I visited a maker of polished silicon wafers that supplies chip plants by air. They need a front-opening shipping box for 25 wafers of 300 mm, 0.775 mm thick. Machines at the plant take its door off without a hand near it. Volume is 100,000 a year, at a middle price. Boxes come back, are washed in deionised water, dried at 55 °C and refilled, so seals and other parts that age must be replaceable.

What they ask:
- Wafers touched only at the edge, and unable to rub or turn in transit. They want to see them through the closed box.
- No metal, grease or glue inside.
- -40 to 60 °C. An aircraft hold loses a quarter of its pressure in 20 minutes; the box must survive that and let no particles in.
- Empty mass up to 5 kg. With everything fitted, up to 430 mm wide, 375 high and 370 deep.
- Two people's habits to serve: carrying by both sides, standing or on its back.

Fixed interfaces; heights count from the plane of the load port's pins:
- SEMI M31: slots at 10 ±0.5 mm, first wafer's underside at 44 ±0.5 mm. The robot's hand needs 250 mm between supports and lifts a wafer by 3 mm.
- SEMI E57: three 12 mm pins, two at 115 mm to either side and 80 mm ahead of the wafers' axis, one 120 mm behind it. A clamp pulls the base down with up to 100 N.
- SEMI E62: door 365 x 307 mm, its centre at 166.5 mm, its face 166 mm ahead of the wafers' axis. Two keys, 129 mm either side of centre, turn 90° with at most 1.7 N m. Two 9 mm pins, each inside a 50 mm vacuum cup, stand diagonally, 70 mm sideways and 105 mm up or down from centre.
- SEMI E47.1: a hoist lifts the full box by a 142 mm square flange, its top at 338 mm.

The designer's answer:

**What the box has to withstand**

A wafer weighs π × 150² × 0.775 mm³ × 2.33 g/cm³ = 128 g, so 25 weigh 3.2 kg. With the box at its 5 kg limit that is 8.2 kg; I expect to come in lighter and work with 80 N on the hoist flange and 40 N on each handle. If the box were airtight, a quarter of an atmosphere on the door would give 25,000 Pa × 0.365 × 0.307 m² = 2,800 N. So it has to breathe.

**Room for the wafers**

1. *A clear polycarbonate shell, injection moulded, with 3.5 mm walls.* PC is clear and takes the temperature range and the drying. At 100,000 a year a large mould with slides is justified.

2. *The shelves are separate combs, moulded into the side walls.* Shelves in one with the shell would have to leave a core drawn toward the door. Over 162 mm of shelf, 0.5° a side adds 2.8 mm of thickness at the back, and any raised rest becomes an undercut. Clipped-in combs would leave crevices that hold wash water. A comb moulded on its own draws sideways, so its shelves taper from root to tip. Each wafer lies on two low ridges per side that fall away inward, so only its edge touches. The shelf tips are 259 mm apart.

3. *Pin cups and hold-down block are also PC inserts.* In one with the floor they would be lumps 20 mm deep, or leave pits in the wafers' room. Three cups carry the standard's radial 90° grooves. The shell's resin runs into slots in each cup and keys it.

**Holding a wafer off its shelf**

4. *The closing door lifts the wafers.* Pressed while still on the shelves, they would rub there all the way. Instead the door pushes each wafer back by 2.3 mm into V teeth on two ridges in the shell's back. It first crosses about 1 mm of clearance, then climbs a 55° ramp by 1.7 mm and hangs free. The teeth's other flank is longer, which leaves room for the robot's lift.

5. *A front retainer with 25 spring bridges,* in a hard polyester elastomer (550 MPa). Each V mouth spans 9.7 mm of the 10 mm pitch, so it gathers a wafer that leans either way. I estimate 4 N a wafer, about three times its weight. Two long ribs in the door stand right behind the inner V blocks and stop the bridges in a shock. A bridge reaches them 5.7 mm from its free position, and a seated wafer takes up 4.5 mm of that. Ribs as low as the rungs between them would leave 4.7 mm instead of 1.2 mm, and a wafer leaves its rear tooth after 2.4 mm. Closer they cannot stand: at -40 °C the shell shrinks round the wafers by 300 mm × 65 × 10⁻⁶ × 60 = 1.2 mm.

**A latch that pulls as well as locks**

6. *Cam plates drive the bolts.* A rack and pinion giving 8 mm in 90° needs a pinion of 8 / 1.57 = 5.1 mm radius, smaller than the 14 mm long key slot at its centre, and a push on the bolt would turn it back. A 70 mm cam has two curved slots that take the arms' pins from 21 to 29 mm radius. The last 12° keep a constant radius, so a push on a bolt cannot turn the cam.

7. *The bolts tilt.* A straight bolt needs clearance to enter its pocket and leaves the door loose by that much. Here outer pins on each bolt climb ramps and tilt it by 3°, which raises the land near its tip by 40 × sin 3° = 2.1 mm against the pocket's roof and draws the door in. Locked, a bolt stands 6.4 mm out of the door's edge; open, it lies 1.5 mm inside.

8. *Materials.* Cams and arms are acetal and run dry on PC. Bolts are PBT-GF30, stiff at 3.5 mm thickness. All of this lies outside the seal.

**Sealing a door that bows**

9. *A bent lip.* The retainer pushes the door out with 25 × 4 = 100 N, and I estimate 1.2 mm of bow in the middle and 0.9 mm at the edge. A solid 5 mm bead squeezed by 20% has only 1.0 mm to give, which leaves almost no squeeze. The gasket's lip is bent by 1.8 mm on a flat ledge and follows the door. It is a soft polyolefin elastomer, its root squeezed into a groove.

10. *A stepped door.* The PC chassis is 19 mm deep. Its floor lies inside under the latches and steps out to the face in the middle, where the retainer sits. Two covers close the latch bays. Their straight edge passes 21 mm from the port's pin, under a cup of 25 mm radius, so each has a round ear that carries the smooth land past it. The pin holes are blind, so the cups hold vacuum.

11. *Centring.* Tapered ribs centre the door to 0.15 mm on pads in the rim. A key rib leaves an upside-down door about 13.5 mm proud.

12. *Two breathers.* The room holds about 25 litres. A quarter of that in 20 minutes is 5.2 cm³/s, through two membranes open over 11.2 mm (2 cm² together): 2.6 cm/s, or 130 Pa with a medium rated 250 Pa at 5 cm/s. In the thinner air at the end it is a third more.

**Lifting and carrying**

13. *The hoist flange slides into two rails on the top wall,* and a barb keeps it. Moulded on, its undercuts would complicate the largest tool. Each rail's lip is 2.4 mm thick and 72 mm long: 40 N × 4.8 mm / 69 mm³ = 3 MPa, where PC yields at about 60. Static-dissipative PC keeps the gripper from charging it.

14. *The handles slide onto lipped fins from behind.* When the box is lifted on its back, solid webs meet the ends of the lips; the barbs only stop the handles from sliding off.

**Making**

Everything is injection moulded except the bought ePTFE membranes.
- Shell: four slides form the walls. Two more draw the bolt pockets along the rim, so each pocket stays open at one end.
- Combs, cups, block: white PC, placed in the shell's mould.
- Chassis: four slides pierce the edge wall.
- Covers: straight pull.
- Cams, arms, bolts: gates on faces that nothing rubs.
- Breather halves: PP, welded in pairs by ultrasound round the membrane.

**Assembly**

1. Mould the shell round its six inserts; wash all parts.
2. Slide on flange and handles until they click.
3. Weld the breathers, fit their sleeves, press them into the chassis.
4. Press in retainer and gasket.
5. Lay in the bolts, then arms, cams and covers. All go in from the outer face, on the bench or with the door lying in the box.
6. Close the door, turn the keys, gauge and bag.

**Check against the brief**

- Slots: met as drawn, 10 mm pitch, first wafer at 44 mm; whether the mouldings keep the ±0.5 mm is to be gauged before release. Robot: met, 259 mm between tips; 5.2 mm over a wafer for the 3 mm lift.
- Edge contact, view, no metal, grease or glue: met; the ridges fall away by 0.6°, shell and door are clear, all parts are plastic.
- No rubbing or turning: not met in a hard drop, otherwise to be tested. At 60 °C I expect only about 2 N a wafer. On a door that stayed flat, the ribs would stop a wafer after 1.2 mm. The bow adds another 1.2 mm in the middle, which makes the full 2.4 mm after which a wafer leaves its rear tooth, so a hard drop may put it back on its shelf. At an assumed 50 g the wafers push with 3.2 × 9.81 × 50 = 1,570 N, sixteen times what bows the door by 1.2 mm, so it cannot stop them alone. Before release the shipping carton needs a cushion that backs the door, and its stiffness and the places where it bears have to be worked out; drops on every side have to show that the wafers stay off their shelves.
- Temperature, washing and drying: to be tested, above all the bond of the inserts.
- Pressure: met by calculation, under 200 Pa. That is 22 N on the door and takes the bow at its edge to about 1.1 mm, within the lip's 1.8 mm. Particle tightness: to be tested.
- Mass: met, 4.51 kg. Size: met, 390 x 337 x 334 mm.
- Pin and flange interfaces: met. The pins stand 140 and 120 mm from the wafers' axis, in grooves from 110 to 142 and 92 to 124 mm; the flange is 142 mm square, its top at 338 mm. Door: outline (365 x 307 mm), key slots (129 mm from centre) and pin holes (70 and 105 mm) met. Its face lies at 166 mm, but with 25 wafers the bow takes its middle to an estimated 167 mm, so a full box misses the fixed 166 mm. Before release the chassis must be made stiffer, within the 0.49 kg left under the mass limit; which walls and ribs must grow, and what bow they leave, has to be worked out. The model does not yet have this stiffer chassis, nor the carton cushion called for above. Docking a full box is to be tested.
- Clamp, 100 N: 19 MPa in the hook at worst, a third of PC's yield; repeated clamping and its bond to the floor are to be tested.
- Key torque: to be tested. Drawing in the door takes 4 × 30 N × 2.1 mm = 0.25 J of the keys' 2 × 1.7 × 1.57 = 5.3 J; friction and the click stops take more.
- Hoist and handles: to be tested; the rail lips are safe, the top wall's flexing is open.
- Replaceable parts: met for gasket and retainer, which pull out of the door. Breathers, cams, arms and bolts lie under the covers; whether clips and pressed posts hold again after removal is to be tested, as is freeing the barbs of handles and flange. Combs, cups and hold-down block are permanent; the buyer has yet to be asked whether a worn one may scrap the shell.
- Price: not costed; pieces, moulds and assembly have to be, before release. The six-insert shell mould is the price of a room without crevices.
- Wear: the bolts' glass fibre may scour acetal and PC. That lies outside the seal but stays open, subject to a life test; if it does scour them, the bolts need a gentler filler.

design.py (build123d, millimetres) builds the pieces and their assembly, and ends with product, the parts list, where each made piece names the folder of its shop programs. Its other words: bodies: what moves as one, the first standing still; joins: how the copies of a body hold; joints: a tree, each at 0 in the pose drawn; after: joints that move first; holds_by: the pair that keeps a setting, or hand, or load; stops: copies that meet at the end of a range; followers: pushed along until they touch; order: each copy with the way it comes from, and how far; show: about six seconds of the product at work; comes_out: pulls right out; pushed: stays until it is moved on; limbs: a latch, tab or flap that bends as part of its piece; carries: the load of its use; yearly: how many are made in a year; spec: the ratings, loads, sizes and flows of such a product. Part 1 of 2:

FILE: design.py
"""Front-opening shipping box for 25 wafers of 300 mm, lying on its back: door up, top wall toward -y."""
import functools
import math

from build123d import *


DRAFT = 0.6
SLOPE = math.tan(math.radians(DRAFT))
PLAY, CRUSH = 0.25, 0.1  # clearance of sliding pieces; interference on each rib of a pressed post

# Wafers and datums (SEMI M31)
AXIS_Z = 168  # the wafers' axis
DATUM_Y = 166.5  # plane of the feet of the load port's pins
SLOTS, PITCH, WAFER_T = 25, 10, 0.775
FIRST_Y = DATUM_Y - 44  # underside of the first wafer
WAFER_R, LIFT, SEATED = 150, 1.7, 2.3  # the closed door lifts each wafer off its shelves and moves it back into the teeth
HELD_Y = FIRST_Y - LIFT - WAFER_T / 2 - PITCH * (SLOTS - 1) / 2  # middle of the clamped stack

# Door interface (SEMI E62)
FACE_Z = AXIS_Z + 166
DOOR_W, DOOR_H, DOOR_R, DOOR_T = 365, 307, 22, 19
KEY_X, KEY_SLOT, KEY_DEPTH = 129, (5.3, 14), 12.2
PIN_X, PIN_Y, PIN_HOLE, PIN_SLOT, PIN_DEPTH, PIN_BOSS = 70, 105, 9.4, 11.5, 12, 15.5
LEAD_IN, EAR_T = 0.5, 1.3  # chamfer for the port's keys and pins; a cover's ear under the vacuum cup

# Shell
WALL, CORNER_R = 3.5, 8
LEDGE_Z = FACE_Z - 21  # the gasket's seat
RIM_BOTTOM, RIM_LIP, RIM_T, RIM_R = LEDGE_Z - WALL, (390, 329, 24), 3, 1.5
OUTER_X = RIM_LIP[0] / 2
TOP_Y, TOP_DRAFT, BOTTOM_Y = -135, 1.5, 142.7  # outsides of the top and bottom walls at the feet
SIDE = [(123, 0, 15), (130.5, 73, 20), (157.5, 133, 30), (158.7, 250, 15), (167.5, 270, 15), (169.5, LEDGE_Z, 0)]  # x, z, radius
RIDGE_X, RIDGE_Z, RIDGE_R, BACK_Z = 59, 16.5, 7.5, 6
TOOTH_Z, TOOTH_R, TOOTH_ROOT_R = 19.5, 9.9, 7.4
REAR_V = (3.6, -5.4)  # mouth, toward the shelf and away: a 55 degree ramp, and a flat flank that leaves room for the robot's lift
CENTRING_Y, CENTRING_PLAY, KEY_RIB = 84, 0.15, 1.2  # pads that centre the door; a rib that stops it upside down
POCKET_W, POCKET_H, POCKET_DEPTH, POCKET_FRAME = 56, 8, 7.5, (68, 18)
CLASP_Y, CLASP_W, CLASP_Z, LOOP_Y, GUSSET_Y = 119, 20, (317, 327), (-14, 22), (-20, 0, 20)
FIN_Y, FIN_X, FIN_T, FIN_END, LIP_X, LIP_END = (-55, 62), 173, 2.5, 135, 168.8, 250
LIFT_RAIL_Y, LIFT_RAIL_X, LIFT_RAIL_END = -126, 171, 142
SKIRT_Y, SKIRT_END, SKIRT_HOLE, GUSSET_Z = DATUM_Y - 1, 48, (186, 163), (90, 208)
RAIL_X, RAIL_Y, RAIL_Z, SPINE_X = 102, -148, (151, 223), 6
CATCH_Z, CATCH_H, CATCH_W, TONGUE_BARB = 98, 2.6, 20, 2
LUG_X, LUG_Z = 94, (42, 74)
PANEL_AT, PANEL = (59, 286), (40, 42)

# Inserts in the shell
SHELVES, SHELF_T, COMB_L = SLOTS + 1, 4, 256
COMB_Y = FIRST_Y + SHELF_T / 2 - PITCH * SLOTS / 2
COMB_KEY, COMB_BACK, COMB_FACE = 1.8, 3, 6.2  # depths under the side wall's outside
COMB_X, COMB_REAR, COMB_FRONT, SHELF_TIP, SHELF_FRONT, REST_Z = 128.5, 74.5, 255, 129.5, 246, (112, 232)
SILL_X, SILL_Z = COMB_X - 2, 80  # the wall closes over each comb's rear edge
SHELF_TAPER = [(SIDE[3][0], 4.2), (152, 4), (140, 2.2), (COMB_X, 1.7)]  # x, thickness
REST_TAPER = [(SIDE[3][0], 4.4), (COMB_X, 3.8)]  # the same for the two low ridges on which the wafer's edge lies
FOOT_Y, FOOT_T, PAD = 144.6, 1.8, 2.5
CUP_H, APEX = SKIRT_Y - FOOT_Y, DATUM_Y - 14.5 - FOOT_Y  # SEMI E57: the groove's apex is 14.5 over the datum
CUP_L, CUP_W, CUP_FOOT, GROOVE_L, CUP_SLOTS, CUP_RIB_PITCH = 70, 38, (82, 52), 32, 11, 6
CUP_ANGLE = math.degrees(math.atan2(80, 115))
CUPS = [(126, CUP_ANGLE), (126, 180 - CUP_ANGLE), (108, 270)]  # radius and bearing from the wafers' axis
BLOCK_FOOT = [(23, -48), (23, -32), (20, -26), (20, 9), (49, 9), (49, 44)]  # tongue and cross plate
BLOCK_TOP, BLOCK_T, BLOCK_WINDOW, WINDOW_Y = 1.1, 2.8, (19, 21), -8
RUNNER_X, RUNNER_Y = (30.5, 33.5, 41.5), (-55, 9, 35)  # a runner's web and flange; its rear end, and the box between the two
HOOK_Y, HOOK_W, HOOK_L = -29, 26, 7

# Hoist flange (SEMI E47.1)
FLANGE, FLANGE_T, FLANGE_CORNER, FLANGE_Y = 142, 8, 13, DATUM_Y - 338
NOTCHES, NOTCH = [(0, 71), (-50, 71), (30, 71), (0, -71), (50, -71), (-71, 0), (-71, 30), (71, 0)], 6
NECK_X, NECK_END, SOCKET_D, RAMP_Y = 49, -48, 44, -35
WEB_Y = (0, 13, 26, 39)  # webs from wing to wing

# Handles
HANDLE_IN, HANDLE_WALL, GRIP_X, GRIP_W, GRIP_Z = 159.5, 3, 180, 25, (186, 204)
SHOE_Y, SHOE_FRONT, SHOE_LEAN = [(-74, -45), (54, 90)], (210, 270), 0.02  # the two ends, which ride on the fins and narrow toward the back
HANDLE_ROWS = [  # x, inset and lean of the flanks, z of each shoe's tail, radius of the flares
    (157, 0, 4, 114, 110, 26), (166, 0.6, 4, 121, 113, 26), (174, 1.2, 5, 128, 117.5, 25), (182, 2, 9, 140, 124, 23),
    (188, 3.6, 24, 152, 134, 17), (192, 6.4, 48, 162, 145, 11), (194, 10, 75, 168, 158, 8)]
BARB_Z, BITE, FINGER_L, CLAW_L, KEEPER_Z = (160, 204), 0.9, 22, 25, [(144, 199), (150, 243)]  # what holds a shoe on its fin

# Door: heights count from its face
SKIN, RIB = 2.5, 1.6
FLOOR, RIB_TOP = SKIN - DOOR_T, -SKIN - 0.1
EDGE, ROOM, GROOVE, GROOVE_DEPTH = 3.7, 6.1, (6.4, 9.4), 3  # insets from the door's outline
TRACK_Z, GUIDE_Y = -13.5, 50  # what the arms slide on; where their guides begin
CHANNEL_X, CHANNEL_Y, SUCTION_R, CROSS_RIB_Y = 46, 133, 28, (-66, -42, 42, 66)
LADDER_X, LADDER_Z, RUNG_X, RUNG_PITCH = 8.5, -6.5, 24, 50
STOP_Z = -10  # the ladder's long ribs stop the retainer's springs right behind their inner V blocks
CLIP_X, CLIP_Y, CLIP_W, CLIP_Z, CLIP_TAPER = (62, 92), (-118, 0, 118), 12, -10.5, 5
POSTS = [(78, 18, 4, 4), (78, -18, 4, 4), (PIN_X, -PIN_Y, PIN_BOSS, 12)]  # a cover's pressed posts: x, y, bore, ribs
ARM_W, ARM_T, ARM_PIN, ARM_Z, SHOULDER_Y, ARM_LUGS, LUG_W = 44, 3.5, 6, TRACK_Z + 0.1, 22, (73, 90), 4
ARM_TOP, GUIDE_X = ARM_Z + ARM_T, ARM_W / 2 + PLAY + 0.1
CAM_R, CAM_T, CAM_Z, JOURNAL_D, HUB_D = 35, 3, ARM_TOP + 0.4, 23, 33
LOCKED_R, OPEN_R, DWELL, TURN = 29, 21, 12, 90  # the cam's slots
STROKE = LOCKED_R - OPEN_R
HINGE_Y, HINGE_Z, KNUCKLE_X, KNUCKLE_W = 118, ARM_Z + ARM_T / 2, 8, 3  # where the arm holds its bolt, when locked
BOLT_L, BOLT_PIN, PIN_L, BEARING_Y, BAY_RIB_Y = 42, 3, 4, 102, 96
RIDER, TILT, NOSE, LAND = 26, 3, 2, 0.3  # a bolt's outer pins ride up ramps and tilt it; bevel and raised land at its tip
RIDER_Y, RIDER_RISE = HINGE_Y + RIDER * math.cos(math.radians(TILT)), RIDER * math.sin(math.radians(TILT))
BOLT_TOP = HINGE_Z + (BOLT_L - NOSE) * math.sin(math.radians(TILT)) + ARM_T / 2 + LAND
FINGER_T, FINGER_BOX, NOSE_AT, NOSE_R, RING_R, RING_ARC = 2, (18.5, -5.5, -30), 36.3, 1.8, 38.5, 52  # detent
BUMP_R, BUMP_RAMP, BUMP_ANGLE = 35.9, 25, TURN / 2 - 10.5  # a key with 6.5 degrees of play passes the crest, and the ramp draws the cam home
RETAINER_X, RETAINER_RAIL, TABS = 40.5, (9, 4), [(-122, 12), (-45, 30), (45, 30), (122, 12)]  # tabs: y, length
STUD_Y, STUD_D, TAB_SQUEEZE, TAB_BEAD = (-90, 10, 90), 3, 0.3, 0.2  # the middle stud is off centre, so the retainer fits one way only
BRIDGE, BRIDGE_T, BRIDGE_W = [(0, -16.5), (31, -18), (37.5, -5)], 1.8, 4.6  # middle line and section of a retainer spring
V_WIDTH, V_SLANT, V_GAP, V_DEPTH = 7, 0.6, 1.5, 4.3
V_BLOCKS = [(8.5, 4.3), (22, 1.1)]  # x, and how far the block's root lies inside a seated wafer when it is free
FRONT_V = (3.7, 3.7 - PITCH)  # mouth, toward the shelf and away: it gathers a wafer that leans either way in its slot
LIP_TRAVEL, ROOT_SQUEEZE = 1.8, 0.3  # gasket: the lip follows the door as it bows; each side of the root
VENT_BORE, VENT_HOLE, VENT_Z, HALF_D, HALF_T, MEMBRANE = 19, 8, -9.5, 16, 1.5, (13, 0.2)  # breather


def top_wall(z):
    return TOP_Y - z * math.tan(math.radians(TOP_DRAFT))


def fin_face(fin, z, out=0):
    """y of a side fin's outer face, or of what stands out from it; along their lips the two fins thicken toward the door."""
    return FIN_Y[fin] + (2 * fin - 1) * (1.5 + out + (min(z, LIP_END) - FIN_END) * SLOPE)


def fin_back(fin, out=0):
    """y of a side fin's inner face, or of what stands out from it."""
    return fin_face(fin, FIN_END, -FIN_T - out)


def lip_face(z):
    return LIP_X + (LIP_END - z) * SLOPE


def both_sides(half):
    return half + [(-x, y) for x, y in reversed(half) if x]


def door_line(inset, mode=Mode.ADD):
    """The door's outline, drawn in by inset."""
    return RectangleRounded(DOOR_W - 2 * inset, DOOR_H - 2 * inset, DOOR_R - inset, mode=mode)


def tray(*rows, mode=Mode.ADD):
    """A body through the door's outline at rows of (inset, z)."""
    rims = []
    for inset, z in rows:
        with BuildSketch(Plane.XY.offset(z)) as rim:
            door_line(inset)
        rims.append(rim.sketch.face().outer_wire())
    return add(Solid.make_loft(rims, ruled=True), mode=mode)


def drafted(axis, *rows):
    """A drafted block through rectangles: (place along the axis, from and to along each of the other two axes)."""
    def corner(at, u, v):
        return {"x": (at, u, v), "y": (u, at, v), "z": (u, v, at)}[axis]

    rims = [Wire.make_polygon([corner(at, u0, v0), corner(at, u1, v0), corner(at, u1, v1), corner(at, u0, v1)]) for at, u0, u1, v0, v1 in rows]
    return Solid.make_loft(rims, ruled=True)


def wedge(axis, *rows, mode=Mode.ADD):
    add(drafted(axis, *rows), mode=mode)


def rib(x0, x1, y0, y1, root, tip, mode=Mode.ADD):
    """A rib along z; its sizes hold at the tip."""
    lean = abs(tip - root) * SLOPE
    (x0, x1), (y0, y1) = sorted((x0, x1)), sorted((y0, y1))
    wedge("z", (root, x0 - lean, x1 + lean, y0 - lean, y1 + lean), (tip, x0, x1, y0, y1), mode=mode)


def turned(*points, arc=360):
    """A round feature about z from its section (r, z); an arc starts at +x."""
    with BuildPart() as body:
        with BuildSketch(Plane.XZ):
            Polygon(*points, align=None)
        revolve(axis=Axis.Z, revolution_arc=arc)
    return body.part


def boss(inside, outside, root, tip, arc=360):
    """A drafted tube or pin; its radii hold at the tip."""
    lean = abs(tip - root) * SLOPE
    return turned((max(inside - lean, 0), root), (outside + lean, root), (outside, tip), (inside, tip), arc=arc)


def ribbed_post(radius, ribs, root, tip):
    """A post that points down; its corners, at radius, are the ribs that crush in its hole."""
    with BuildPart() as post:
        with BuildSketch(Plane.XY.offset(root)):
            RegularPolygon(radius, ribs)
        extrude(amount=tip - root, taper=DRAFT)
        chamfer(post.faces().sort_by(Axis.Z)[0].edges(), 0.4)
    return post.part


@functools.cache
def side_view(inset=0):
    """The shell's section round a wafer, in x and z."""
    with BuildSketch() as view:
        Polygon(*both_sides([(x, z) for x, z, _ in SIDE] + [(SIDE[-1][0] + 2, FACE_Z + 22)]), align=None)
        for x, z, radius in SIDE[:-1]:
            fillet([v for v in view.vertices() if abs(abs(v.X) - x) + abs(v.Y - z) < 0.01], radius)
        if inset:
            offset(amount=-inset, kind=Kind.INTERSECTION)
    return view.face()


@functools.cache
def tub(inset):
    """The shell's outside or, with inset = WALL, its room."""
    with BuildPart() as body:
        extrude(Plane.XZ * side_view(inset), amount=DATUM_Y, both=True)
        split(bisect_by=Plane((0, TOP_Y + inset, 0), z_dir=Vector(0, 1, 0).rotate(Axis.X, TOP_DRAFT)))
        split(bisect_by=Plane((0, BOTTOM_Y - inset, 0), z_dir=Vector(0, -1, 0).rotate(Axis.X, -DRAFT)))
        split(bisect_by=Plane.XY.offset(LEDGE_Z - 1), keep=Keep.BOTTOM)
        walls = body.faces().sort_by(Axis.Y)
        fillet([e for wall in (walls[0], walls[-1]) for e in wall.edges() if e.center().Z < LEDGE_Z - 2], CORNER_R - inset)
        if inset:
            extrude(body.faces().sort_by(Axis.Z)[-1], amount=2)
        # Between the feet: two hollow ridges and the bowed back
        out, inner = RIDGE_X + RIDGE_R + inset, RIDGE_X - RIDGE_R - inset
        bow_end = (RIDGE_X - RIDGE_R - 6, RIDGE_Z - 6 + inset)
        with BuildSketch(Plane.XZ):
            with BuildLine():
                FilletPolyline((out, RIDGE_Z), (out + 1, inset), (out + 12, inset), radius=7 - inset)
                Polyline((out + 12, inset), (out + 12, -5), (0, -5), (0, BACK_Z + inset))
                TangentArc((0, BACK_Z + inset), bow_end, tangent=(1, 0))
                TangentArc((inner, RIDGE_Z), bow_end, tangent=(-0.05, -1))
                ThreePointArc((out, RIDGE_Z), (RIDGE_X, RIDGE_Z + RIDGE_R + inset), (inner, RIDGE_Z))
            make_face()
            mirror(about=Plane.YZ)
        extrude(amount=DATUM_Y, both=True, mode=Mode.SUBTRACT)
        back = body.faces().filter_by(Axis.Y, tolerance=2).edges().filter_by_position(Axis.Z, 0, SKIRT_END)
        fillet(back.filter_by_position(Axis.X, -RIDGE_X - 15, RIDGE_X + 15), RIM_R if inset else 2 * RIM_R)
    return body.part


def shell_side():
    """What stands on the right half of the shell's outside."""
    with BuildPart() as half:
        # Conveyor skirt on a web that carries the side wall on, with two gussets
        with BuildSketch(Plane.XZ.offset(-SKIRT_Y)) as skirt:
            Polygon((SIDE[0][0], SKIRT_END), (138, SKIRT_END), (OUTER_X, 72), (OUTER_X, FACE_Z - 1), (SIDE[0][0], FACE_Z - 1), align=None)
            fillet(skirt.vertices().group_by(Axis.X)[-1].sort_by(Axis.Y)[0], 35)
        extrude(amount=4)
        wedge("x", (SIDE[0][0], 150, SKIRT_Y - 3.7, 0, FACE_Z), (OUTER_X + 1, 150, SKIRT_Y - 2.9, 0, FACE_Z), mode=Mode.SUBTRACT)
        with BuildSketch(Plane.XZ.offset(-SKIRT_Y)):
            add(side_view())
            with Locations((0, SKIRT_END)):
                Rectangle(OUTER_X, FACE_Z - 1 - SKIRT_END, align=Align.MIN, mode=Mode.INTERSECT)
        extrude(amount=SKIRT_Y - BOTTOM_Y + CORNER_R + 1)
        fillet([edge for edge in half.edges() if edge.is_interior], RIM_R)
        for z in GUSSET_Z:
            wedge("x", (SIDE[1][0], 116, SKIRT_Y - 1, z - 1.5, z + 1.5), (OUTER_X - 13, SKIRT_Y - 4, SKIRT_Y - 1, z - 0.9, z + 0.9))
        extrude(Plane.XZ.offset(-SKIRT_Y) * side_view(WALL - 0.4), amount=50, dir=(0, -1, 0), taper=DRAFT, mode=Mode.SUBTRACT)
        with Locations(Plane.XZ.offset(2 - SKIRT_Y) * Pos(*SKIRT_HOLE)):
            Cylinder(4.5, 6, mode=Mode.SUBTRACT)
        # Two fins that take the handle, each with a lip and a notch for the handle's barb
        for fin, barb_z in enumerate(BARB_Z):
            for x, grow, start in ((SIDE[2][0] - 12, 0.3, FIN_END - 22), (FIN_X, 0, FIN_END)):
                with BuildSketch(Plane.YZ.offset(x)):
                    Polygon(*[(fin_face(fin, z, grow), z) for z in (start, LIP_END, LEDGE_Z - 1)],
                            *[(fin_back(fin, grow), z) for z in (LEDGE_Z - 1, start)], align=None)
            loft(ruled=True)
            wedge("z", *[(z, lip_face(z), FIN_X, fin_face(fin, z, -1), fin_face(fin, z, 3)) for z in (FIN_END + 1, LIP_END)])
            notch = fin_face(fin, barb_z, 0.3), fin_face(fin, barb_z, 5)
            wedge("x", *[(x, *notch, barb_z - w, barb_z + w) for x, w in ((LIP_X - 1, 4), (FIN_X + 1, 4.1))], mode=Mode.SUBTRACT)
            y = FIN_Y[fin]
            wedge("x", (DOOR_W / 2, y - 1.4, y + 1.4, RIM_BOTTOM + 1, FACE_Z), (OUTER_X, y - 1.2, y + 1.2, LEDGE_Z + 2, FACE_Z))
        # Side rail along the top wall, by which a fork lifts the box
        rows = ((LIFT_RAIL_END - 16, SIDE[2][0] - 5, 0.6), (LIFT_RAIL_END + 1, LIFT_RAIL_X - 1, 0.8), (SIDE[4][1], LIFT_RAIL_X - 1, 2.1))
        wedge("z", *[(z, SIDE[2][0] - 7, x, LIFT_RAIL_Y - half_t, LIFT_RAIL_Y + half_t) for z, x, half_t in rows])
        rib(LIFT_RAIL_X - 1.8, LIFT_RAIL_X, LIFT_RAIL_Y - 2, LIFT_RAIL_Y + 6, SIDE[4][1] + 1, LIFT_RAIL_END)
        for y in GUSSET_Y:
            wedge("x", (SIDE[4][0], y - 1.2, y + 1.2, RIM_BOTTOM - 22, RIM_BOTTOM + 1), (DOOR_W / 2, y - 1, y + 1, RIM_BOTTOM - 1, RIM_BOTTOM + 1))
        # Rail for the flange's wing, the cross rib that stops it, and the spine that leads its load to the rim
        low, high = RAIL_Z
        rib(RAIL_X + 0.8, RAIL_X + 4, RAIL_Y - 3.2, TOP_Y, high + 1, low)
        rib(RAIL_X - 4, RAIL_X + 4, RAIL_Y - 3.2, RAIL_Y - 0.8, high + 1, low)
        wedge("z", (CATCH_Z, RAIL_X + 1.9, RAIL_X + 2.9, top_wall(CATCH_Z) + 0.2, TOP_Y), (low + 1, RAIL_X + 1.2, RAIL_X + 3.6, top_wall(low) - 2.5, TOP_Y))
        wedge("y", (TOP_Y - 4, 0, RAIL_X + 5.2, high - 0.15, high + 3.15), (RAIL_Y - 4.2, 0, RAIL_X + 5, high, high + 3))
        wedge("y", (TOP_Y - 4, SPINE_X - 1.3, SPINE_X + 1.3, high + 1, RIM_BOTTOM + 1), (RAIL_Y - 1, SPINE_X - 1, SPINE_X + 1, high + 1, RIM_BOTTOM + 1))
        wedge("y", (top_wall(CATCH_Z) + 1, 0, CATCH_W / 2, CATCH_Z - 9, CATCH_Z), (top_wall(CATCH_Z) - CATCH_H, 0, CATCH_W / 2, CATCH_Z - 2, CATCH_Z))
        wedge("y", (BOTTOM_Y - 1, LUG_X - 1.5, LUG_X + 1.5, *LUG_Z), (BOTTOM_Y + 14, LUG_X - 1, LUG_X + 1, LUG_Z[0] + 4, LUG_Z[1] - 4))
        with BuildSketch(Plane.XZ.offset(-BOTTOM_Y - 2)):  # low panel under the floor
            with Locations(PANEL_AT):
                RectangleRounded(*PANEL, 8)
        extrude(amount=-1.9, taper=3)
        # Blisters that close the bolts' pockets, the rib between them, the clasps' frames, and the loop at the rim's side
        wedge("y", (DOOR_H / 2 + 2, 0, 1.4, RIM_BOTTOM + 2.5, FACE_Z - 1), (RIM_LIP[1] / 2 - 0.5, 0, 1.2, RIM_BOTTOM + 4, FACE_Z - 1))
        with BuildPart() as blister:
            with BuildSketch(Plane.XZ.offset(DOOR_H / 2)):
                with Locations((KEY_X, FACE_Z - 0.5)):
                    RectangleRounded(*POCKET_FRAME, 4, align=(Align.CENTER, Align.MAX))
            extrude(amount=(RIM_LIP[1] - DOOR_H) / 2 - 0.2, taper=1)
            fillet(blister.faces().sort_by(Axis.Y)[0].edges(), 1.5)
            with BuildSketch(Plane.XZ.offset(RIM_LIP[1] / 2)):  # a sunk panel over the pocket
                with Locations((KEY_X, FACE_Z + BOLT_TOP - POCKET_H / 2)):
                    Rectangle(POCKET_W, POCKET_H + 1)
            extrude(amount=-1, taper=10, mode=Mode.SUBTRACT)
        add(blister.part.mirror(Plane.XZ))
        for side in (1, -1):
            with BuildSketch(Plane.YZ.offset(DOOR_W / 2 - 3)):
                with Locations((side * CLASP_Y, RIM_BOTTOM + 2.5)):
                    RectangleRounded(CLASP_W + 6, 21, 3, align=(Align.CENTER, Align.MIN))
            extrude(amount=9, taper=1)
        y0, y1 = LOOP_Y
        wedge("x", (DOOR_W / 2, y0 - 0.2, y1 + 0.2, LEDGE_Z - 0.2, FACE_Z), (OUTER_X, y0, y1, LEDGE_Z, FACE_Z))
        rib(DOOR_W / 2 + 4, OUTER_X - 3, y0 + 3, y1 - 3, FACE_Z, LEDGE_Z + 3, mode=Mode.SUBTRACT)
    return half.part


def bolt_pockets():
    """Closed toward the outside and drafted along the rim. Each is open at the end where its core is drawn"""
    roof, start = FACE_Z + BOLT_TOP, KEY_X - POCKET_W / 2
    with BuildPart() as pocket:
        wedge("x", *[(x, DOOR_H / 2, DOOR_H / 2 + POCKET_DEPTH + e, roof - POCKET_H - e, roof + e) for x in (start, OUTER_X + 30) for e in [(x - KEY_X) * SLOPE]])
        mirror(about=Plane.XZ)
    return [pocket.part, pocket.part.mirror(Plane.YZ)]


@functools.cache
def rim_windows():
    """The bolts' pockets, and windows for a manual door's clasps."""
    with BuildPart() as windows:
        add(bolt_pockets())
        for a in (1, -1):
            for y in (CLASP_Y, -CLASP_Y):
                wedge("x", *[(a * (DOOR_W / 2 + out), y - CLASP_W / 2 - e, y + CLASP_W / 2 + e, CLASP_Z[0] - e, CLASP_Z[1] + e) for out, e in ((-0.5, 0), (10, 0.12))])
    return windows.part


def guide_places():
    """Where the door's guide ribs meet the pads in the rim; their x points outward."""
    ends = [Location((x, side * DOOR_H / 2), 90 * side) for side in (1, -1) for x in (CHANNEL_X + 1, -CHANNEL_X - 1)]
    return ends + [Location((side * DOOR_W / 2, y), 90 - 90 * side) for side in (1, -1) for y in (CENTRING_Y, -CENTRING_Y)]


def shell_room():
    """The wafers' room, with a row of V grooves on each rear ridge, and the door's recess."""
    ramp, flank = REAR_V
    groove = ((TOOTH_R, flank), (TOOTH_ROOT_R, 0), (TOOTH_R, ramp))
    row = [(r, y + (k - (SLOTS - 1) / 2) * PITCH) for k in range(SLOTS) for r, y in groove]
    start, end = row[0][1] - 1, row[-1][1] + 1
    teeth = turned((0, start - 3), (4, start - 3), (TOOTH_R, start), *row, (TOOTH_R, end), (4, end + 3), (0, end + 3))
    with BuildPart() as pad:
        wedge("z", (LEDGE_Z - 1, CENTRING_PLAY - 0.2, 2, -2.5, 2.5), (FACE_Z - 1.5, CENTRING_PLAY, 2, -2.2, 2.2), (FACE_Z, 0.8, 2, -2, 2))
    with BuildPart() as room:
        add(tub(WALL))
        with Locations(Location((0, HELD_Y, AXIS_Z - SEATED), (90, 0, 0))):
            Cylinder(WAFER_R + 0.5, SLOTS * PITCH)  # relieves the ridges, so that only the flanks touch a wafer
        with Locations([Location((x, HELD_Y, TOOTH_Z), (-90, 0, 0)) for x in (RIDGE_X, -RIDGE_X)]):
            add(teeth, mode=Mode.SUBTRACT)
        for side in (1, -1):
            rib(side * SILL_X, side * OUTER_X, -DATUM_Y, DATUM_Y, SKIRT_END, SILL_Z, mode=Mode.SUBTRACT)
        with BuildPart() as recess:
            tray((-0.4, LEDGE_Z), (-0.7, FACE_Z))
            fillet(recess.faces().sort_by(Axis.Z)[0].edges(), RIM_R)
        for a in (1, -1):
            for b in (1, -1):  # a groove cores the roof of each pocket; a pad ends its mouth where the corner begins
                rib(a * (KEY_X - POCKET_W / 2), a * (KEY_X + POCKET_W / 2), b * (DOOR_H / 2 + 4), b * (DOOR_H / 2 + 8), FACE_Z, FACE_Z - 4)
                rib(a * (DOOR_W / 2 - DOOR_R), a * (DOOR_W / 2 - 12), b * (DOOR_H / 2 - 1.2), b * (DOOR_H / 2 + 2), LEDGE_Z - 1, FACE_Z - 5, mode=Mode.SUBTRACT)
        with Locations(guide_places()):
            add(pad.part, mode=Mode.SUBTRACT)
        rib(-3, 3, DOOR_H / 2 - KEY_RIB, DOOR_H / 2 + 2, LEDGE_Z - 1, FACE_Z - SKIN - 1, mode=Mode.SUBTRACT)
    return room.part


UNDERSIDE = Location((0, FOOT_Y, AXIS_Z), (90, 0, 0))
CUP_PLACES = [UNDERSIDE * Rot(0, 0, bearing) * Pos(radius, 0, 0) for radius, bearing in CUPS]
COMB_PLACES = [Location((0, COMB_Y, 0), (0, 0, turn)) for turn in (0, 180)]


def inserts():
    return [*(place * make_comb() for place in COMB_PLACES), *(place * make_cup() for place in CUP_PLACES), UNDERSIDE * make_hold_down()]


@functools.cache
def shell_outside():
    """The shell before it is hollowed."""
    with BuildPart() as cup_pad:
        with BuildSketch(Plane.XY.offset(2)):
            SlotOverall(CUP_FOOT[0] + 2 * PAD, CUP_FOOT[1] + 2 * PAD)
        extrude(amount=-FOOT_T - 3.2, taper=5)
    side = shell_side()
    with BuildPart() as body:
        add(tub(0))
        tray((18, RIM_BOTTOM - 0.2), (-1.5, RIM_BOTTOM + 0.1), (-3.4, RIM_BOTTOM + 2), (-3.7, FACE_Z))
        fillet(body.edges(Select.NEW), RIM_R)
        with BuildPart():  # the rim's lip
            for z, inset in ((FACE_Z - RIM_T - 0.2, 12), (FACE_Z - RIM_T, 0), (FACE_Z, 0)):
                with BuildSketch(Plane.XY.offset(z)):
                    RectangleRounded(RIM_LIP[0] - 2 * inset, RIM_LIP[1] - 2 * inset, RIM_LIP[2])
            loft(ruled=True)
            with Locations([(x, sum(FIN_Y) / 2, FACE_Z) for x in (OUTER_X, -OUTER_X)]):
                Box(22, FIN_Y[1] - FIN_Y[0], 10, mode=Mode.SUBTRACT)  # cut back between the fins
        fillet(body.edges(Select.NEW).filter_by_position(Axis.Z, LEDGE_Z, FACE_Z - RIM_T), RIM_R)
        add([side, side.mirror(Plane.YZ)])
        add([place * cup_pad.part for place in CUP_PLACES])
    return body.part


def cup_fillings():
    """The shell's resin runs into the slots of each cup."""
    return [place * cup_room(1.2) for place in CUP_PLACES]


@functools.cache
def make_shell():
    """Origin on the wafers' axis."""
    with BuildPart() as shell:
        add([shell_outside(), *cup_fillings()])
        add([shell_room(), rim_windows()], mode=Mode.SUBTRACT)
        add(inserts(), mode=Mode.SUBTRACT)
    return Part([shell.solid().translate((0, 0, -AXIS_Z))])


def comb_band(outer, inner, length):
    """A strip of the side wall's section between two depths."""
    with BuildPart() as band:
        with BuildSketch(Plane.XZ):
            add(side_view(outer))
            add(side_view(inner), mode=Mode.SUBTRACT)
            with Locations((COMB_X, COMB_REAR)):
                Rectangle(50, COMB_FRONT - COMB_REAR, align=Align.MIN, mode=Mode.INTERSECT)
        extrude(amount=length / 2, both=True)
    return band.part


@functools.cache
def make_comb():
    root = SIDE[3][0]
    with BuildPart() as shelf:
        wedge("x", *[(x, -t / 2, t / 2, 0, COMB_FRONT) for x, t in SHELF_TAPER])
        for z in REST_Z:
            wedge("x", *[(x, -t / 2, t / 2, z - t / 2, z + t / 2) for x, t in REST_TAPER])
        with BuildSketch(Plane.XZ):
            with BuildLine():
                FilletPolyline((root, SHELF_FRONT + 1), (SHELF_TIP, SHELF_FRONT - 3), (SHELF_TIP, 228), radius=11)
                Spline((SHELF_TIP, 228), (137, 204), (140.5, AXIS_Z), (136, 120), (SHELF_TIP, 84), tangents=((0, -1), (-0.2, -1)))
                Polyline((SHELF_TIP, 84), (root, 84), (root, SHELF_FRONT + 1))
            make_face()
            add(side_view(COMB_FACE - 1), mode=Mode.INTERSECT)
        extrude(amount=SHELF_T, both=True, mode=Mode.INTERSECT)
    with BuildPart() as comb:
        add(comb_band(COMB_BACK, COMB_FACE, COMB_L))
        with GridLocations(0, PITCH, 1, SHELVES):
            add(shelf.part)
        key = comb_band(COMB_KEY, COMB_BACK + 1, 4)  # ribs that key the comb into the wall
        with GridLocations(0, PITCH, 1, SLOTS):
            add(key)
    return comb.part


def v_groove(rise=0):
    """The 90 degree groove for a pin of 12 (SEMI E57), or the face that lies so much over it."""
    depth = CUP_H - APEX + rise
    with BuildPart() as groove:
        with BuildSketch(Plane.XY.offset(-CUP_H)):
            SlotCenterToCenter(GROOVE_L, 2 * depth)
        extrude(amount=depth - 0.4, taper=45)
    return groove.part


def cup_room(wall):
    with BuildPart() as room:
        with BuildSketch():
            SlotOverall(CUP_L + 0.6 - 2 * wall, CUP_W + 0.6 - 2 * wall)
        extrude(amount=2 * wall - CUP_H, taper=1)
        add(v_groove(1.4 * wall), mode=Mode.SUBTRACT)
    return room.part


@functools.cache
def make_cup():
    with BuildPart() as slots:  # the shell's resin fills these and keys the cup
        with GridLocations(CUP_RIB_PITCH, 0, CUP_SLOTS, 1):
            rib(-1.3, 1.3, -CUP_W / 2, CUP_W / 2, 0, -CUP_H)
        add(cup_room(2.5), mode=Mode.INTERSECT)
    with BuildPart() as cup:
        with BuildSketch():
            SlotOverall(CUP_L + 0.6, CUP_W + 0.6)
        extrude(amount=-CUP_H, taper=1)
        fillet(cup.faces().sort_by(Axis.Z)[0].edges(), 1.5)
        with BuildSketch():
            SlotOverall(*CUP_FOOT)
        extrude(amount=-FOOT_T)
        with BuildSketch(Plane.XY.offset(-CUP_H)):
            SlotCenterToCenter(GROOVE_L, CUP_W - 7)
        extrude(amount=3, taper=68, mode=Mode.SUBTRACT)  # lead-in
        add([v_groove(), slots.part], mode=Mode.SUBTRACT)
    return cup.part


def block_hollows():
    """The box's mouth, which opens toward the door, and the room over each runner's flange."""
    (_, web, outer), (rear, back, front), under = RUNNER_X, RUNNER_Y, BLOCK_TOP - BLOCK_T
    mouth = [(y, 2.8 - outer - e, outer - 2.8 + e, 5.2 - CUP_H - e, under + e) for y in (back + 3.4, front + 35) for e in [(y - back) * SLOPE]]
    steps = [[(y, side * (web + e), side * (outer + 1), 2.5 + e - CUP_H, BLOCK_TOP) for y in (back, rear - 30) for e in [(y - rear) * SLOPE]] for side in (1, -1)]
    return [drafted("y", *rows) for rows in (mouth, *steps)]


@functools.cache
def make_hold_down():
    (inner, web, outer), (rear, back, front) = RUNNER_X, RUNNER_Y
    with BuildPart() as block:
        # Two runners, tied by a box and a cross wall
        for side in (1, -1):
            rib(side * inner, side * outer, rear, front, BLOCK_TOP, -CUP_H)
        rib(-web, web, back + 1.2, front - 0.1, BLOCK_TOP, 2.5 - CUP_H)
        for y in (back + 1, HOOK_Y):
            rib(-web, web, y, y + 2.1, BLOCK_TOP, -CUP_H)
        # U boss, and the lip over which the load port's clamp hooks
        for x in (HOOK_W / 2, -HOOK_W / 2):
            rib(x - 1.3, x + 1.3, HOOK_Y + HOOK_W / 2, back + 2, BLOCK_TOP, -CUP_H)
        with Locations((0, HOOK_Y + HOOK_W / 2 + 1.5)):
            add(boss(HOOK_W / 2 - 1.1, HOOK_W / 2 + 1.1, BLOCK_TOP, -CUP_H, arc=180), rotation=(0, 0, 180))
        wedge("y", (HOOK_Y + 1, -HOOK_W / 2, HOOK_W / 2, -CUP_H, 3 - CUP_H), (HOOK_Y - HOOK_L, -HOOK_W / 2, HOOK_W / 2, -CUP_H, 2.5 - CUP_H))
        # The foot lies in the floor, which closes over its bevel
        with BuildSketch(Plane.XY.offset(BLOCK_TOP)) as foot:
            Polygon(*both_sides(BLOCK_FOOT), align=None)
            fillet(foot.vertices(), 3)
            with Locations((0, WINDOW_Y)):
                Rectangle(*BLOCK_WINDOW, mode=Mode.SUBTRACT)
        extrude(amount=-BLOCK_T, taper=15)
        add(block_hollows(), mode=Mode.SUBTRACT)
        fillet([block.edges().sort_by_distance((x, HOOK_Y, 3 - CUP_H))[0] for x in (-web - 1, 0, web + 1)], 1.2)  # roots of the flanges and the hook
        in_mouth = block.edges().filter_by_position(Axis.Y, back + 3.3, front).filter_by_position(Axis.X, 1 - outer, outer - 1)
        fillet([edge for edge in in_mouth if edge.center().Z > 4 - CUP_H and edge.is_interior], 1.2)
    return block.part


TONGUE_Z = FLANGE_Y - top_wall(CATCH_Z) + CATCH_H + 0.3  # the flange's tongue and webs pass over the catch


def make_flange():
    """Origin in the middle of the top face, z away from the box."""
    low, high = (z - AXIS_Z for z in RAIL_Z)
    high -= PLAY
    wing, wall = FLANGE_Y - RAIL_Y - 0.15, FLANGE_Y - top_wall(AXIS_Z) + 0.1
    tip, barb = CATCH_Z - AXIS_Z + PLAY, TONGUE_Z - TONGUE_BARB
    with BuildPart() as flange:
        for rim, z, depth, mode in ((0, -FLANGE_T, FLANGE_T, Mode.ADD), (2.5, 0, 3 - FLANGE_T, Mode.SUBTRACT)):  # plate, then the pan in it
            with BuildSketch(Plane.XY.offset(z)) as outline:
                Rectangle(FLANGE - 2 * rim, FLANGE - 2 * rim)
                chamfer(outline.vertices(), FLANGE_CORNER - 0.6 * rim)
                with Locations(NOTCHES):
                    RegularPolygon(NOTCH + 1.4 * rim, 4, mode=Mode.SUBTRACT)
            extrude(amount=depth, taper=1, mode=mode)
        fillet(flange.edges().group_by(Axis.Z)[1], 1)
        for side in (1, -1):
            wedge("x", (side * 69, RAMP_Y - 7, RAMP_Y + 7, -6, -2), (side * 52, RAMP_Y - 4, RAMP_Y + 4, -6, -4.6))
            wedge("x", (side * NECK_X, -FLANGE, FLANGE, -9, -FLANGE_T), (side * FLANGE / 2, -FLANGE, FLANGE, -9, 0.25 - FLANGE_T), mode=Mode.SUBTRACT)
            # Neck, and a ribbed wing that slides under the rail's lip
            rib(side * (NECK_X - 2.8), side * (NECK_X - 0.3), NECK_END, high - 0.3, -7, wall - 2)
            rib(side * 29, side * 30.6, NECK_END + 1, high - 1, -7, wing)
            for x, rise in ((NECK_X - 1, 0.6), (RAIL_X, 0)):
                with BuildSketch(Plane.YZ.offset(side * x)):
                    Polygon((low + 0.2, wall - 2), (high - 0.2, wall - 2), (high, wing + rise), (low, wing + rise + (high - low) * SLOPE), align=None)
            loft(ruled=True)
            rib(side * (RAIL_X - 0.15), side * (RAIL_X + 3), low - 1, high + 1, wall - 3, wing + 1, mode=Mode.SUBTRACT)
            rib(side * (NECK_X + 0.2), side * (RAIL_X - 3), low + 3, high - 3, wall - 3, wing - 2.6, mode=Mode.SUBTRACT)
            for y in WEB_Y:
                rib(side * (NECK_X - 1), side * (RAIL_X - 2), y - 1, y + 1, wing - 1, wall - 2)
        rib(1 - NECK_X, NECK_X - 1, NECK_END + 0.1, NECK_END + 2.6, -7, TONGUE_Z)
        for y in (low + 1.5, *WEB_Y):
            rib(1 - NECK_X, NECK_X - 1, y - 0.8, y + 0.8, -7, TONGUE_Z)
        cells = flange.faces().filter_by(Plane.XY).filter_by_position(Axis.Z, -FLANGE_T - 0.1, 0.1 - FLANGE_T).sort_by(SortBy.AREA)[:-1]
        fillet(cells.edges(), RIB / 2)
        split(bisect_by=Plane((0, 0, wall), z_dir=Vector(0, 0, 1).rotate(Axis.X, TOP_DRAFT)))
        # Cone in which the hoist centres
        add(turned((0, -20), (7.5, -20), (8, -13.5), (9.5, -13), (15.5, -7.5), (SOCKET_D / 2, -6), (SOCKET_D / 2 - 1, 0), (0, 0)))
        add(turned((0, -17.5), (5, -17.5), (5.2, -11), (8, -10.5), (SOCKET_D / 2 - 3, 0), (0, 0)), mode=Mode.SUBTRACT)
        # Spring tongue; its barb drops behind the catch on the wall
        with BuildSketch(Plane.YZ):
            Polygon((tip, barb), (tip + 1.5, barb), (tip + 5.5, TONGUE_Z), (NECK_END + 1, TONGUE_Z), (NECK_END + 1, TONGUE_Z + 2.2), (tip, TONGUE_Z + 1.8), align=None)
        extrude(amount=CATCH_W / 2, both=True)
    return flange.part


@functools.cache
def handle_body(wall):
    """A slanting grip that flares into a shoe at each end; with wall, its hollow, which is open toward the door."""
    (_, top_in), (low_in, _) = SHOE_Y
    slant, rims = (GRIP_Z[1] - GRIP_Z[0]) / (low_in - top_in), []
    for x, inset, lean, *tails, flare in HANDLE_ROWS:
        e = inset + wall * math.cos(math.radians(lean))
        r, corners = 11.5 - e, []
        for shoe, way in enumerate((-1, 1)):  # round each shoe from the grip's edge: y, z, radius
            inner, outer = (y + side * way * e for y, side in zip(SHOE_Y[shoe][::way], (1, -1)))
            middle, half = GRIP_Z[0] + (inner - top_in) * slant, GRIP_W / 2 - e
            tail, front = tails[shoe] + 1.3 * wall, SHOE_FRONT[shoe] + (10 if wall else -inset)
            outside = [(outer + way * (z - SHOE_FRONT[shoe]) * SHOE_LEAN, z, radius) for z, radius in ((tail, r), (front, r / 2))]
            corners += [(inner, middle - half, flare + wall / 2), (inner, tail, r), *outside, (inner, front, r / 2), (inner, middle + half, (flare if shoe else 4) + wall / 2)][::way]
        level = Plane((x - wall * math.sin(math.radians(lean)) - GRIP_Z[0] * SLOPE, 0, 0), x_dir=(0, 1, 0), z_dir=(1, 0, -SLOPE))
        with BuildSketch(level) as rim:
            Polygon(*[(y, z) for y, z, _ in corners], align=None)
            for y, z, radius in corners:
                fillet(rim.vertices().sort_by_distance((y, z))[0], radius)
        rims.append(rim.sketch.face().outer_wire())
    return Solid.make_loft(rims)


def handle_under():
    """What lies under a handle's rim: the side wall with its step, and the fingers' room."""
    (_, top_in), (low_in, _) = SHOE_Y
    with BuildPart() as under:
        with BuildSketch(Plane.XZ):
            Polygon((0, 0), (HANDLE_IN, 0), (HANDLE_IN, SIDE[3][1] - 3), (HANDLE_IN + 33, FACE_Z - 12), (0, FACE_Z - 12), align=None)
        extrude(amount=DATUM_Y, both=True)
        with BuildSketch() as arch:
            Polygon((HANDLE_IN - 6, top_in + 2), (GRIP_X, top_in + 8), (GRIP_X, low_in - 8), (HANDLE_IN - 6, low_in - 2), align=None)
            fillet(arch.vertices().group_by(Axis.X)[-1], 16)
        extrude(amount=FACE_Z - 12)
    return under.part


@functools.cache
def handle_hollow():
    """The hollow, less what holds each shoe on its fin."""
    with BuildPart() as hollow:
        add(handle_body(HANDLE_WALL))
        for fin, barb_z in enumerate(BARB_Z):
            def bar(*rows):  # along the fin: z, width, and depths under its lip
                wedge("z", *[(z, lip_face(z) - low, lip_face(z) - high, fin_face(fin, z, 0.4), fin_face(fin, z, w)) for z, w, low, high in rows], mode=Mode.SUBTRACT)

            def web(z, *rows):  # across the fin: x, and from and to along y
                wedge("x", *[(x, y0, y1, z - t, z + t) for x, y0, y1 in rows for t in [1 + (x - HANDLE_IN) * SLOPE]], mode=Mode.SUBTRACT)

            # A claw under the lip, and a spring finger whose barb rises into the lip's notch
            tip = barb_z - 4 + PLAY
            bar((tip + FINGER_L, 30, 3.1, 0.1), (tip + FINGER_L + CLAW_L, 30, 3.1, 0.1))
            bar((tip, 5.5, 2.6, -BITE), (tip + 1.5, 5.5, 2.6, -BITE), (tip + 6, 5.5, 2.6, 0.1), (tip + FINGER_L + 1, 5.5, 2.6, 0.1))
            for z in KEEPER_Z[fin]:  # webs that bear on the fin's back and on its edge
                web(z, (HANDLE_IN + 3, fin_back(fin, 12), fin_back(fin, 0.4)), (OUTER_X, fin_back(fin, 12), fin_back(fin, 0.1)))
                web(z, (FIN_X + 0.15, fin_back(fin, 1), fin_face(fin, barb_z, -0.3)), (OUTER_X, fin_back(fin, 1), fin_face(fin, barb_z)))
            web(FIN_END - 0.3, (LIP_X, fin_face(fin, FIN_END, 0.6), fin_face(fin, FIN_END, 30)), (OUTER_X, fin_face(fin, FIN_END, 0.3), fin_face(fin, FIN_END, 30)))  # stops on the lip's end
    return hollow.part


def make_right_handle():
    """Origin on the shoes' rims, level with the wafers' axis."""
    with BuildPart() as handle:
        add(handle_body(0))
        add(handle_hollow(), mode=Mode.SUBTRACT)
        add(handle_under(), mode=Mode.SUBTRACT)
    return Part([handle.solid().translate((-HANDLE_IN, 0, -AXIS_Z))])


def make_left_handle():
    return make_right_handle().mirror(Plane.YZ)


def clip_places():
    """Where a cover's clips stand on the door's edge wall; their x points outward."""
    ends = [Location((x, side * (DOOR_H / 2 - ROOM)), 90 * side) for x in CLIP_X for side in (1, -1)]
    return ends + [Location((DOOR_W / 2 - ROOM, y)) for y in CLIP_Y]


@functools.cache
def door_windows():
    """Slots in the door's edge wall for the bolts and the covers' clips; all lie outside the seal."""
    with BuildPart() as half:
        for side in (1, -1):
            wedge("y", *[(side * (DOOR_H / 2 - y), KEY_X - ARM_W / 2 - PLAY, KEY_X + ARM_W / 2 + PLAY, TRACK_Z, BOLT_TOP + 0.2) for y in (ROOM + 0.5, 0)])
        with Locations(clip_places()):
            wedge("x", *[(x, -CLIP_W / 2 - 0.5, CLIP_W / 2 + 0.5, TRACK_Z, CLIP_Z + PLAY) for x in (-0.5, ROOM)])
    return half.part + half.part.rotate(Axis.Z, 180)


def bearing_cuts(way, far):
    """Takes a side bearing's rib back to the track of the bolt's pins, a level and then a ramp: way is 1 for the chassis, -1 for the cover."""
    foot, end, track = HINGE_Y + RIDER - STROKE, DOOR_H / 2 - ROOM, HINGE_Z - way * (BOLT_PIN / 2 + 0.1)
    top = track + RIDER_RISE * (end - foot) / (RIDER_Y - foot)
    for side in (1, -1):
        wedge("x", *[(x, side * (BEARING_Y - 0.2), side * foot, track, far) for x in (KEY_X - GUIDE_X - 2, KEY_X + GUIDE_X + 2)], mode=Mode.SUBTRACT)
        wedge("y", *[(side * y, KEY_X - GUIDE_X - 2, KEY_X + GUIDE_X + 2, z, far) for y, z in ((foot, track), (end, top))], mode=Mode.SUBTRACT)

def latch_bay():
    """Ribs and bosses under the right cover."""
    root, edge_x, edge_y = FLOOR - 1, DOOR_W / 2 - ROOM + 1, DOOR_H / 2 - ROOM + 1
    guide, cheek = GUIDE_X, GUIDE_X + PIN_L
    with BuildPart() as bay:
        for y in CROSS_RIB_Y:
            rib(CHANNEL_X + 1, KEY_X - guide - (1 if abs(y) > 50 else 0), y - RIB / 2, y + RIB / 2, root, RIB_TOP)
        for side in (1, -1):
            for across in (1, -1):
                rib(KEY_X + across * guide, KEY_X + across * (guide + RIB), side * GUIDE_Y, side * edge_y, root, RIB_TOP)
                rib(KEY_X + across * 13, KEY_X + across * (13 + RIB), side * 44, side * (edge_y - 3), root, TRACK_Z)
            for y in ARM_LUGS:  # notches in which the arm's lugs run
                rib(KEY_X - cheek, KEY_X + cheek, side * (y - STROKE - LUG_W / 2 - 0.5), side * (y + LUG_W / 2 + 0.5), RIB_TOP, TRACK_Z, mode=Mode.SUBTRACT)
        bearing_cuts(1, RIB_TOP)
        for side in (1, -1):
            for across in (1, -1):  # the side bearings' cheeks, which guide the ends of the bolt's pins
                rib(KEY_X + across * cheek, KEY_X + across * (cheek + RIB), side * (BEARING_Y - RIB - 0.4), side * edge_y, root, RIB_TOP)
                rib(KEY_X + across * (guide + 1), KEY_X + across * (cheek + 1), side * (BEARING_Y - RIB - 0.4), side * (BEARING_Y - 0.4), root, RIB_TOP)
            for y in (GUIDE_Y, BAY_RIB_Y):
                rib(KEY_X + guide + 1, edge_x, side * y, side * (y + RIB), root, RIB_TOP)
            rib(KEY_X - guide - 10, KEY_X - guide - 1, side * GUIDE_Y, side * (GUIDE_Y + RIB), root, RIB_TOP)  # takes the key's force at its stops
            rib(CHANNEL_X + 1, KEY_X - cheek - 1, side * (CHANNEL_Y + 2), side * (CHANNEL_Y + 2 + RIB), root, RIB_TOP)  # carries the channel's end wall on toward the bolt
            with Locations((PIN_X, side * PIN_Y)):
                add(boss(SUCTION_R - RIB, SUCTION_R, root, RIB_TOP))  # backs the cover under a vacuum cup
        rib(CHANNEL_X + 15, CHANNEL_X + 15 + RIB, SUCTION_R - PIN_Y - 2.3, PIN_Y - SUCTION_R + 2.3, root, RIB_TOP)
        with Locations((KEY_X, 0)):
            add(boss(JOURNAL_D / 2 - RIB, JOURNAL_D / 2, root, CAM_Z - 0.1))
            for turn in (0, 180):
                add(boss(RING_R, RING_R + RIB, root, RIB_TOP, arc=2 * RING_ARC), rotation=(0, 0, turn - RING_ARC))
        # The cam's fingers click over these at each end of its turn
        height = RING_R + 0.3 - BUMP_R
        half = height / math.tan(math.radians(BUMP_RAMP))
        with BuildSketch(Plane.XY.offset(root)):
            with Locations([Pos(KEY_X, 0) * Rot(0, 0, turn + side * BUMP_ANGLE) for turn in (0, 180) for side in (1, -1)]):
                Polygon((BUMP_R, 0), (BUMP_R + height, -half), (BUMP_R + height, half), align=None)
        extrude(amount=CAM_Z + CAM_T - root, taper=DRAFT)
        for x, y, bore, _ in POSTS:  # sockets for the cover's posts, of the same draft, so that they grip all along
            with Locations((x, y)):
                add(boss(bore / 2, bore / 2 + 1.8, root, RIB_TOP))
        with Locations((PIN_X, PIN_Y)):
            add(boss(VENT_BORE / 2 + 0.1, VENT_BORE / 2 + 2, root, RIB_TOP))
    return bay.part


def make_chassis():
    """Origin in the middle of the door's face."""
    bay = latch_bay()
    with BuildPart() as guide:  # its taper has centred the door before the retainer meets the wafers
        wedge("z", (-SKIN, -EDGE - 1, 0, -1.1, 1.1), (-10, -EDGE - 1, -0.08, -1, 1), (1 - DOOR_T, -EDGE - 1, -3, -0.9, 0.9))
    with BuildPart() as chassis:
        with BuildSketch():
            door_line(0)
        extrude(amount=-SKIN)
        tray((EDGE, -SKIN), (EDGE + 0.3, -DOOR_T))
        tray((ROOM, 0), (ROOM + 0.15, TRACK_Z), mode=Mode.SUBTRACT)
        with BuildSketch(Plane.XY.offset(TRACK_Z)):
            door_line(GROOVE[1] + 2.2)
        extrude(amount=FLOOR - TRACK_Z, mode=Mode.SUBTRACT)
        add([bay, bay.rotate(Axis.Z, 180)])
        # Channel for the retainer, tied to the edge wall
        rib(-CHANNEL_X - SKIN, CHANNEL_X + SKIN, -CHANNEL_Y - SKIN, CHANNEL_Y + SKIN, FLOOR - 1, 0)
        for x in (-CHANNEL_X - 1, 0, CHANNEL_X + 1):
            rib(x - RIB / 2, x + RIB / 2, ROOM - 1 - DOOR_H / 2, DOOR_H / 2 - ROOM + 1, FLOOR - 1, 0)
        fillet([edge for edge in chassis.edges().filter_by_position(Axis.Z, FLOOR - 0.1, FLOOR + 0.1) if not edge.is_closed], RIB / 2)
        rib(-CHANNEL_X, CHANNEL_X, -CHANNEL_Y, CHANNEL_Y, -DOOR_T, -SKIN, mode=Mode.SUBTRACT)
        with Locations([(x, HELD_Y + y) for x in (RETAINER_X, -RETAINER_X) for y in STUD_Y]):
            add(ribbed_post(STUD_D / 2 + 2 * CRUSH, 6, -SKIN, -SKIN - 5))
        seat = -SKIN - RETAINER_RAIL[1]
        for side in (1, -1):
            for y, length in TABS:  # beads that the retainer's tabs snap behind; they strip from the mould
                rows = ((seat, -0.1), (seat - 0.2, TAB_BEAD - 0.05), (seat - 1, TAB_BEAD - 0.05), (seat - 3, -0.2))
                wedge("z", *[(z, side * (CHANNEL_X - out), side * (CHANNEL_X + 1), HELD_Y + y - length / 2, HELD_Y + y + length / 2) for z, out in rows])
            # A ladder of ribs stiffens the channel, and stops the springs in a shock
            rib(side * LADDER_X - RIB / 2, side * LADDER_X + RIB / 2, -CHANNEL_Y - 1, CHANNEL_Y + 1, -1, STOP_Z)
        for y in range(-2 * RUNG_PITCH, 3 * RUNG_PITCH, RUNG_PITCH):
            wedge("z", (-SKIN, -RUNG_X, RUNG_X, y - 0.9, y + 0.9), (LADDER_Z, -LADDER_X - 2, LADDER_X + 2, y - RIB / 2, y + RIB / 2))
        with Locations((PIN_X, -PIN_Y), (-PIN_X, PIN_Y)):  # beds for the covers' ears
            add(boss(0, SUCTION_R + 0.5 + PLAY, 1, -EAR_T), mode=Mode.SUBTRACT)
        # Guide ribs; the square rib on the top edge meets the rim's key rib if the door is upside down
        with Locations(guide_places()):
            add(guide.part)
        rib(-1, 1, 0.2 - DOOR_H / 2, EDGE + 1 - DOOR_H / 2, -SKIN, 2 - DOOR_T)
        # Groove for the gasket
        with BuildSketch(Plane.XY.offset(-DOOR_T)):
            door_line(GROOVE[0])
            door_line(GROOVE[1], mode=Mode.SUBTRACT)
        extrude(amount=GROOVE_DEPTH, mode=Mode.SUBTRACT)
        # Pads that stop the door on the ledge
        with Locations((0, 0, -DOOR_T)):
            with GridLocations(DOOR_W - 2 * (GROOVE[1] + 2), PIN_Y, 2, 3):
                Box(2.4, 20, 1.8, align=(Align.CENTER, Align.CENTER, Align.MAX))
        with Locations((PIN_X, PIN_Y, FLOOR), (-PIN_X, -PIN_Y, FLOOR)):
            Cylinder(VENT_HOLE / 2, 2 * SKIN, mode=Mode.SUBTRACT)
        add(door_windows(), mode=Mode.SUBTRACT)
    return chassis.part


def clip_span(x, low):
    """The room between a clip's edges, which widens toward the plate."""
    return drafted("z", *[(z, x, 3 + e, -CLIP_W / 2 - e, CLIP_W / 2 + e) for z in (low, 0) for e in [(z - CLIP_Z) * math.tan(math.radians(CLIP_TAPER))]])
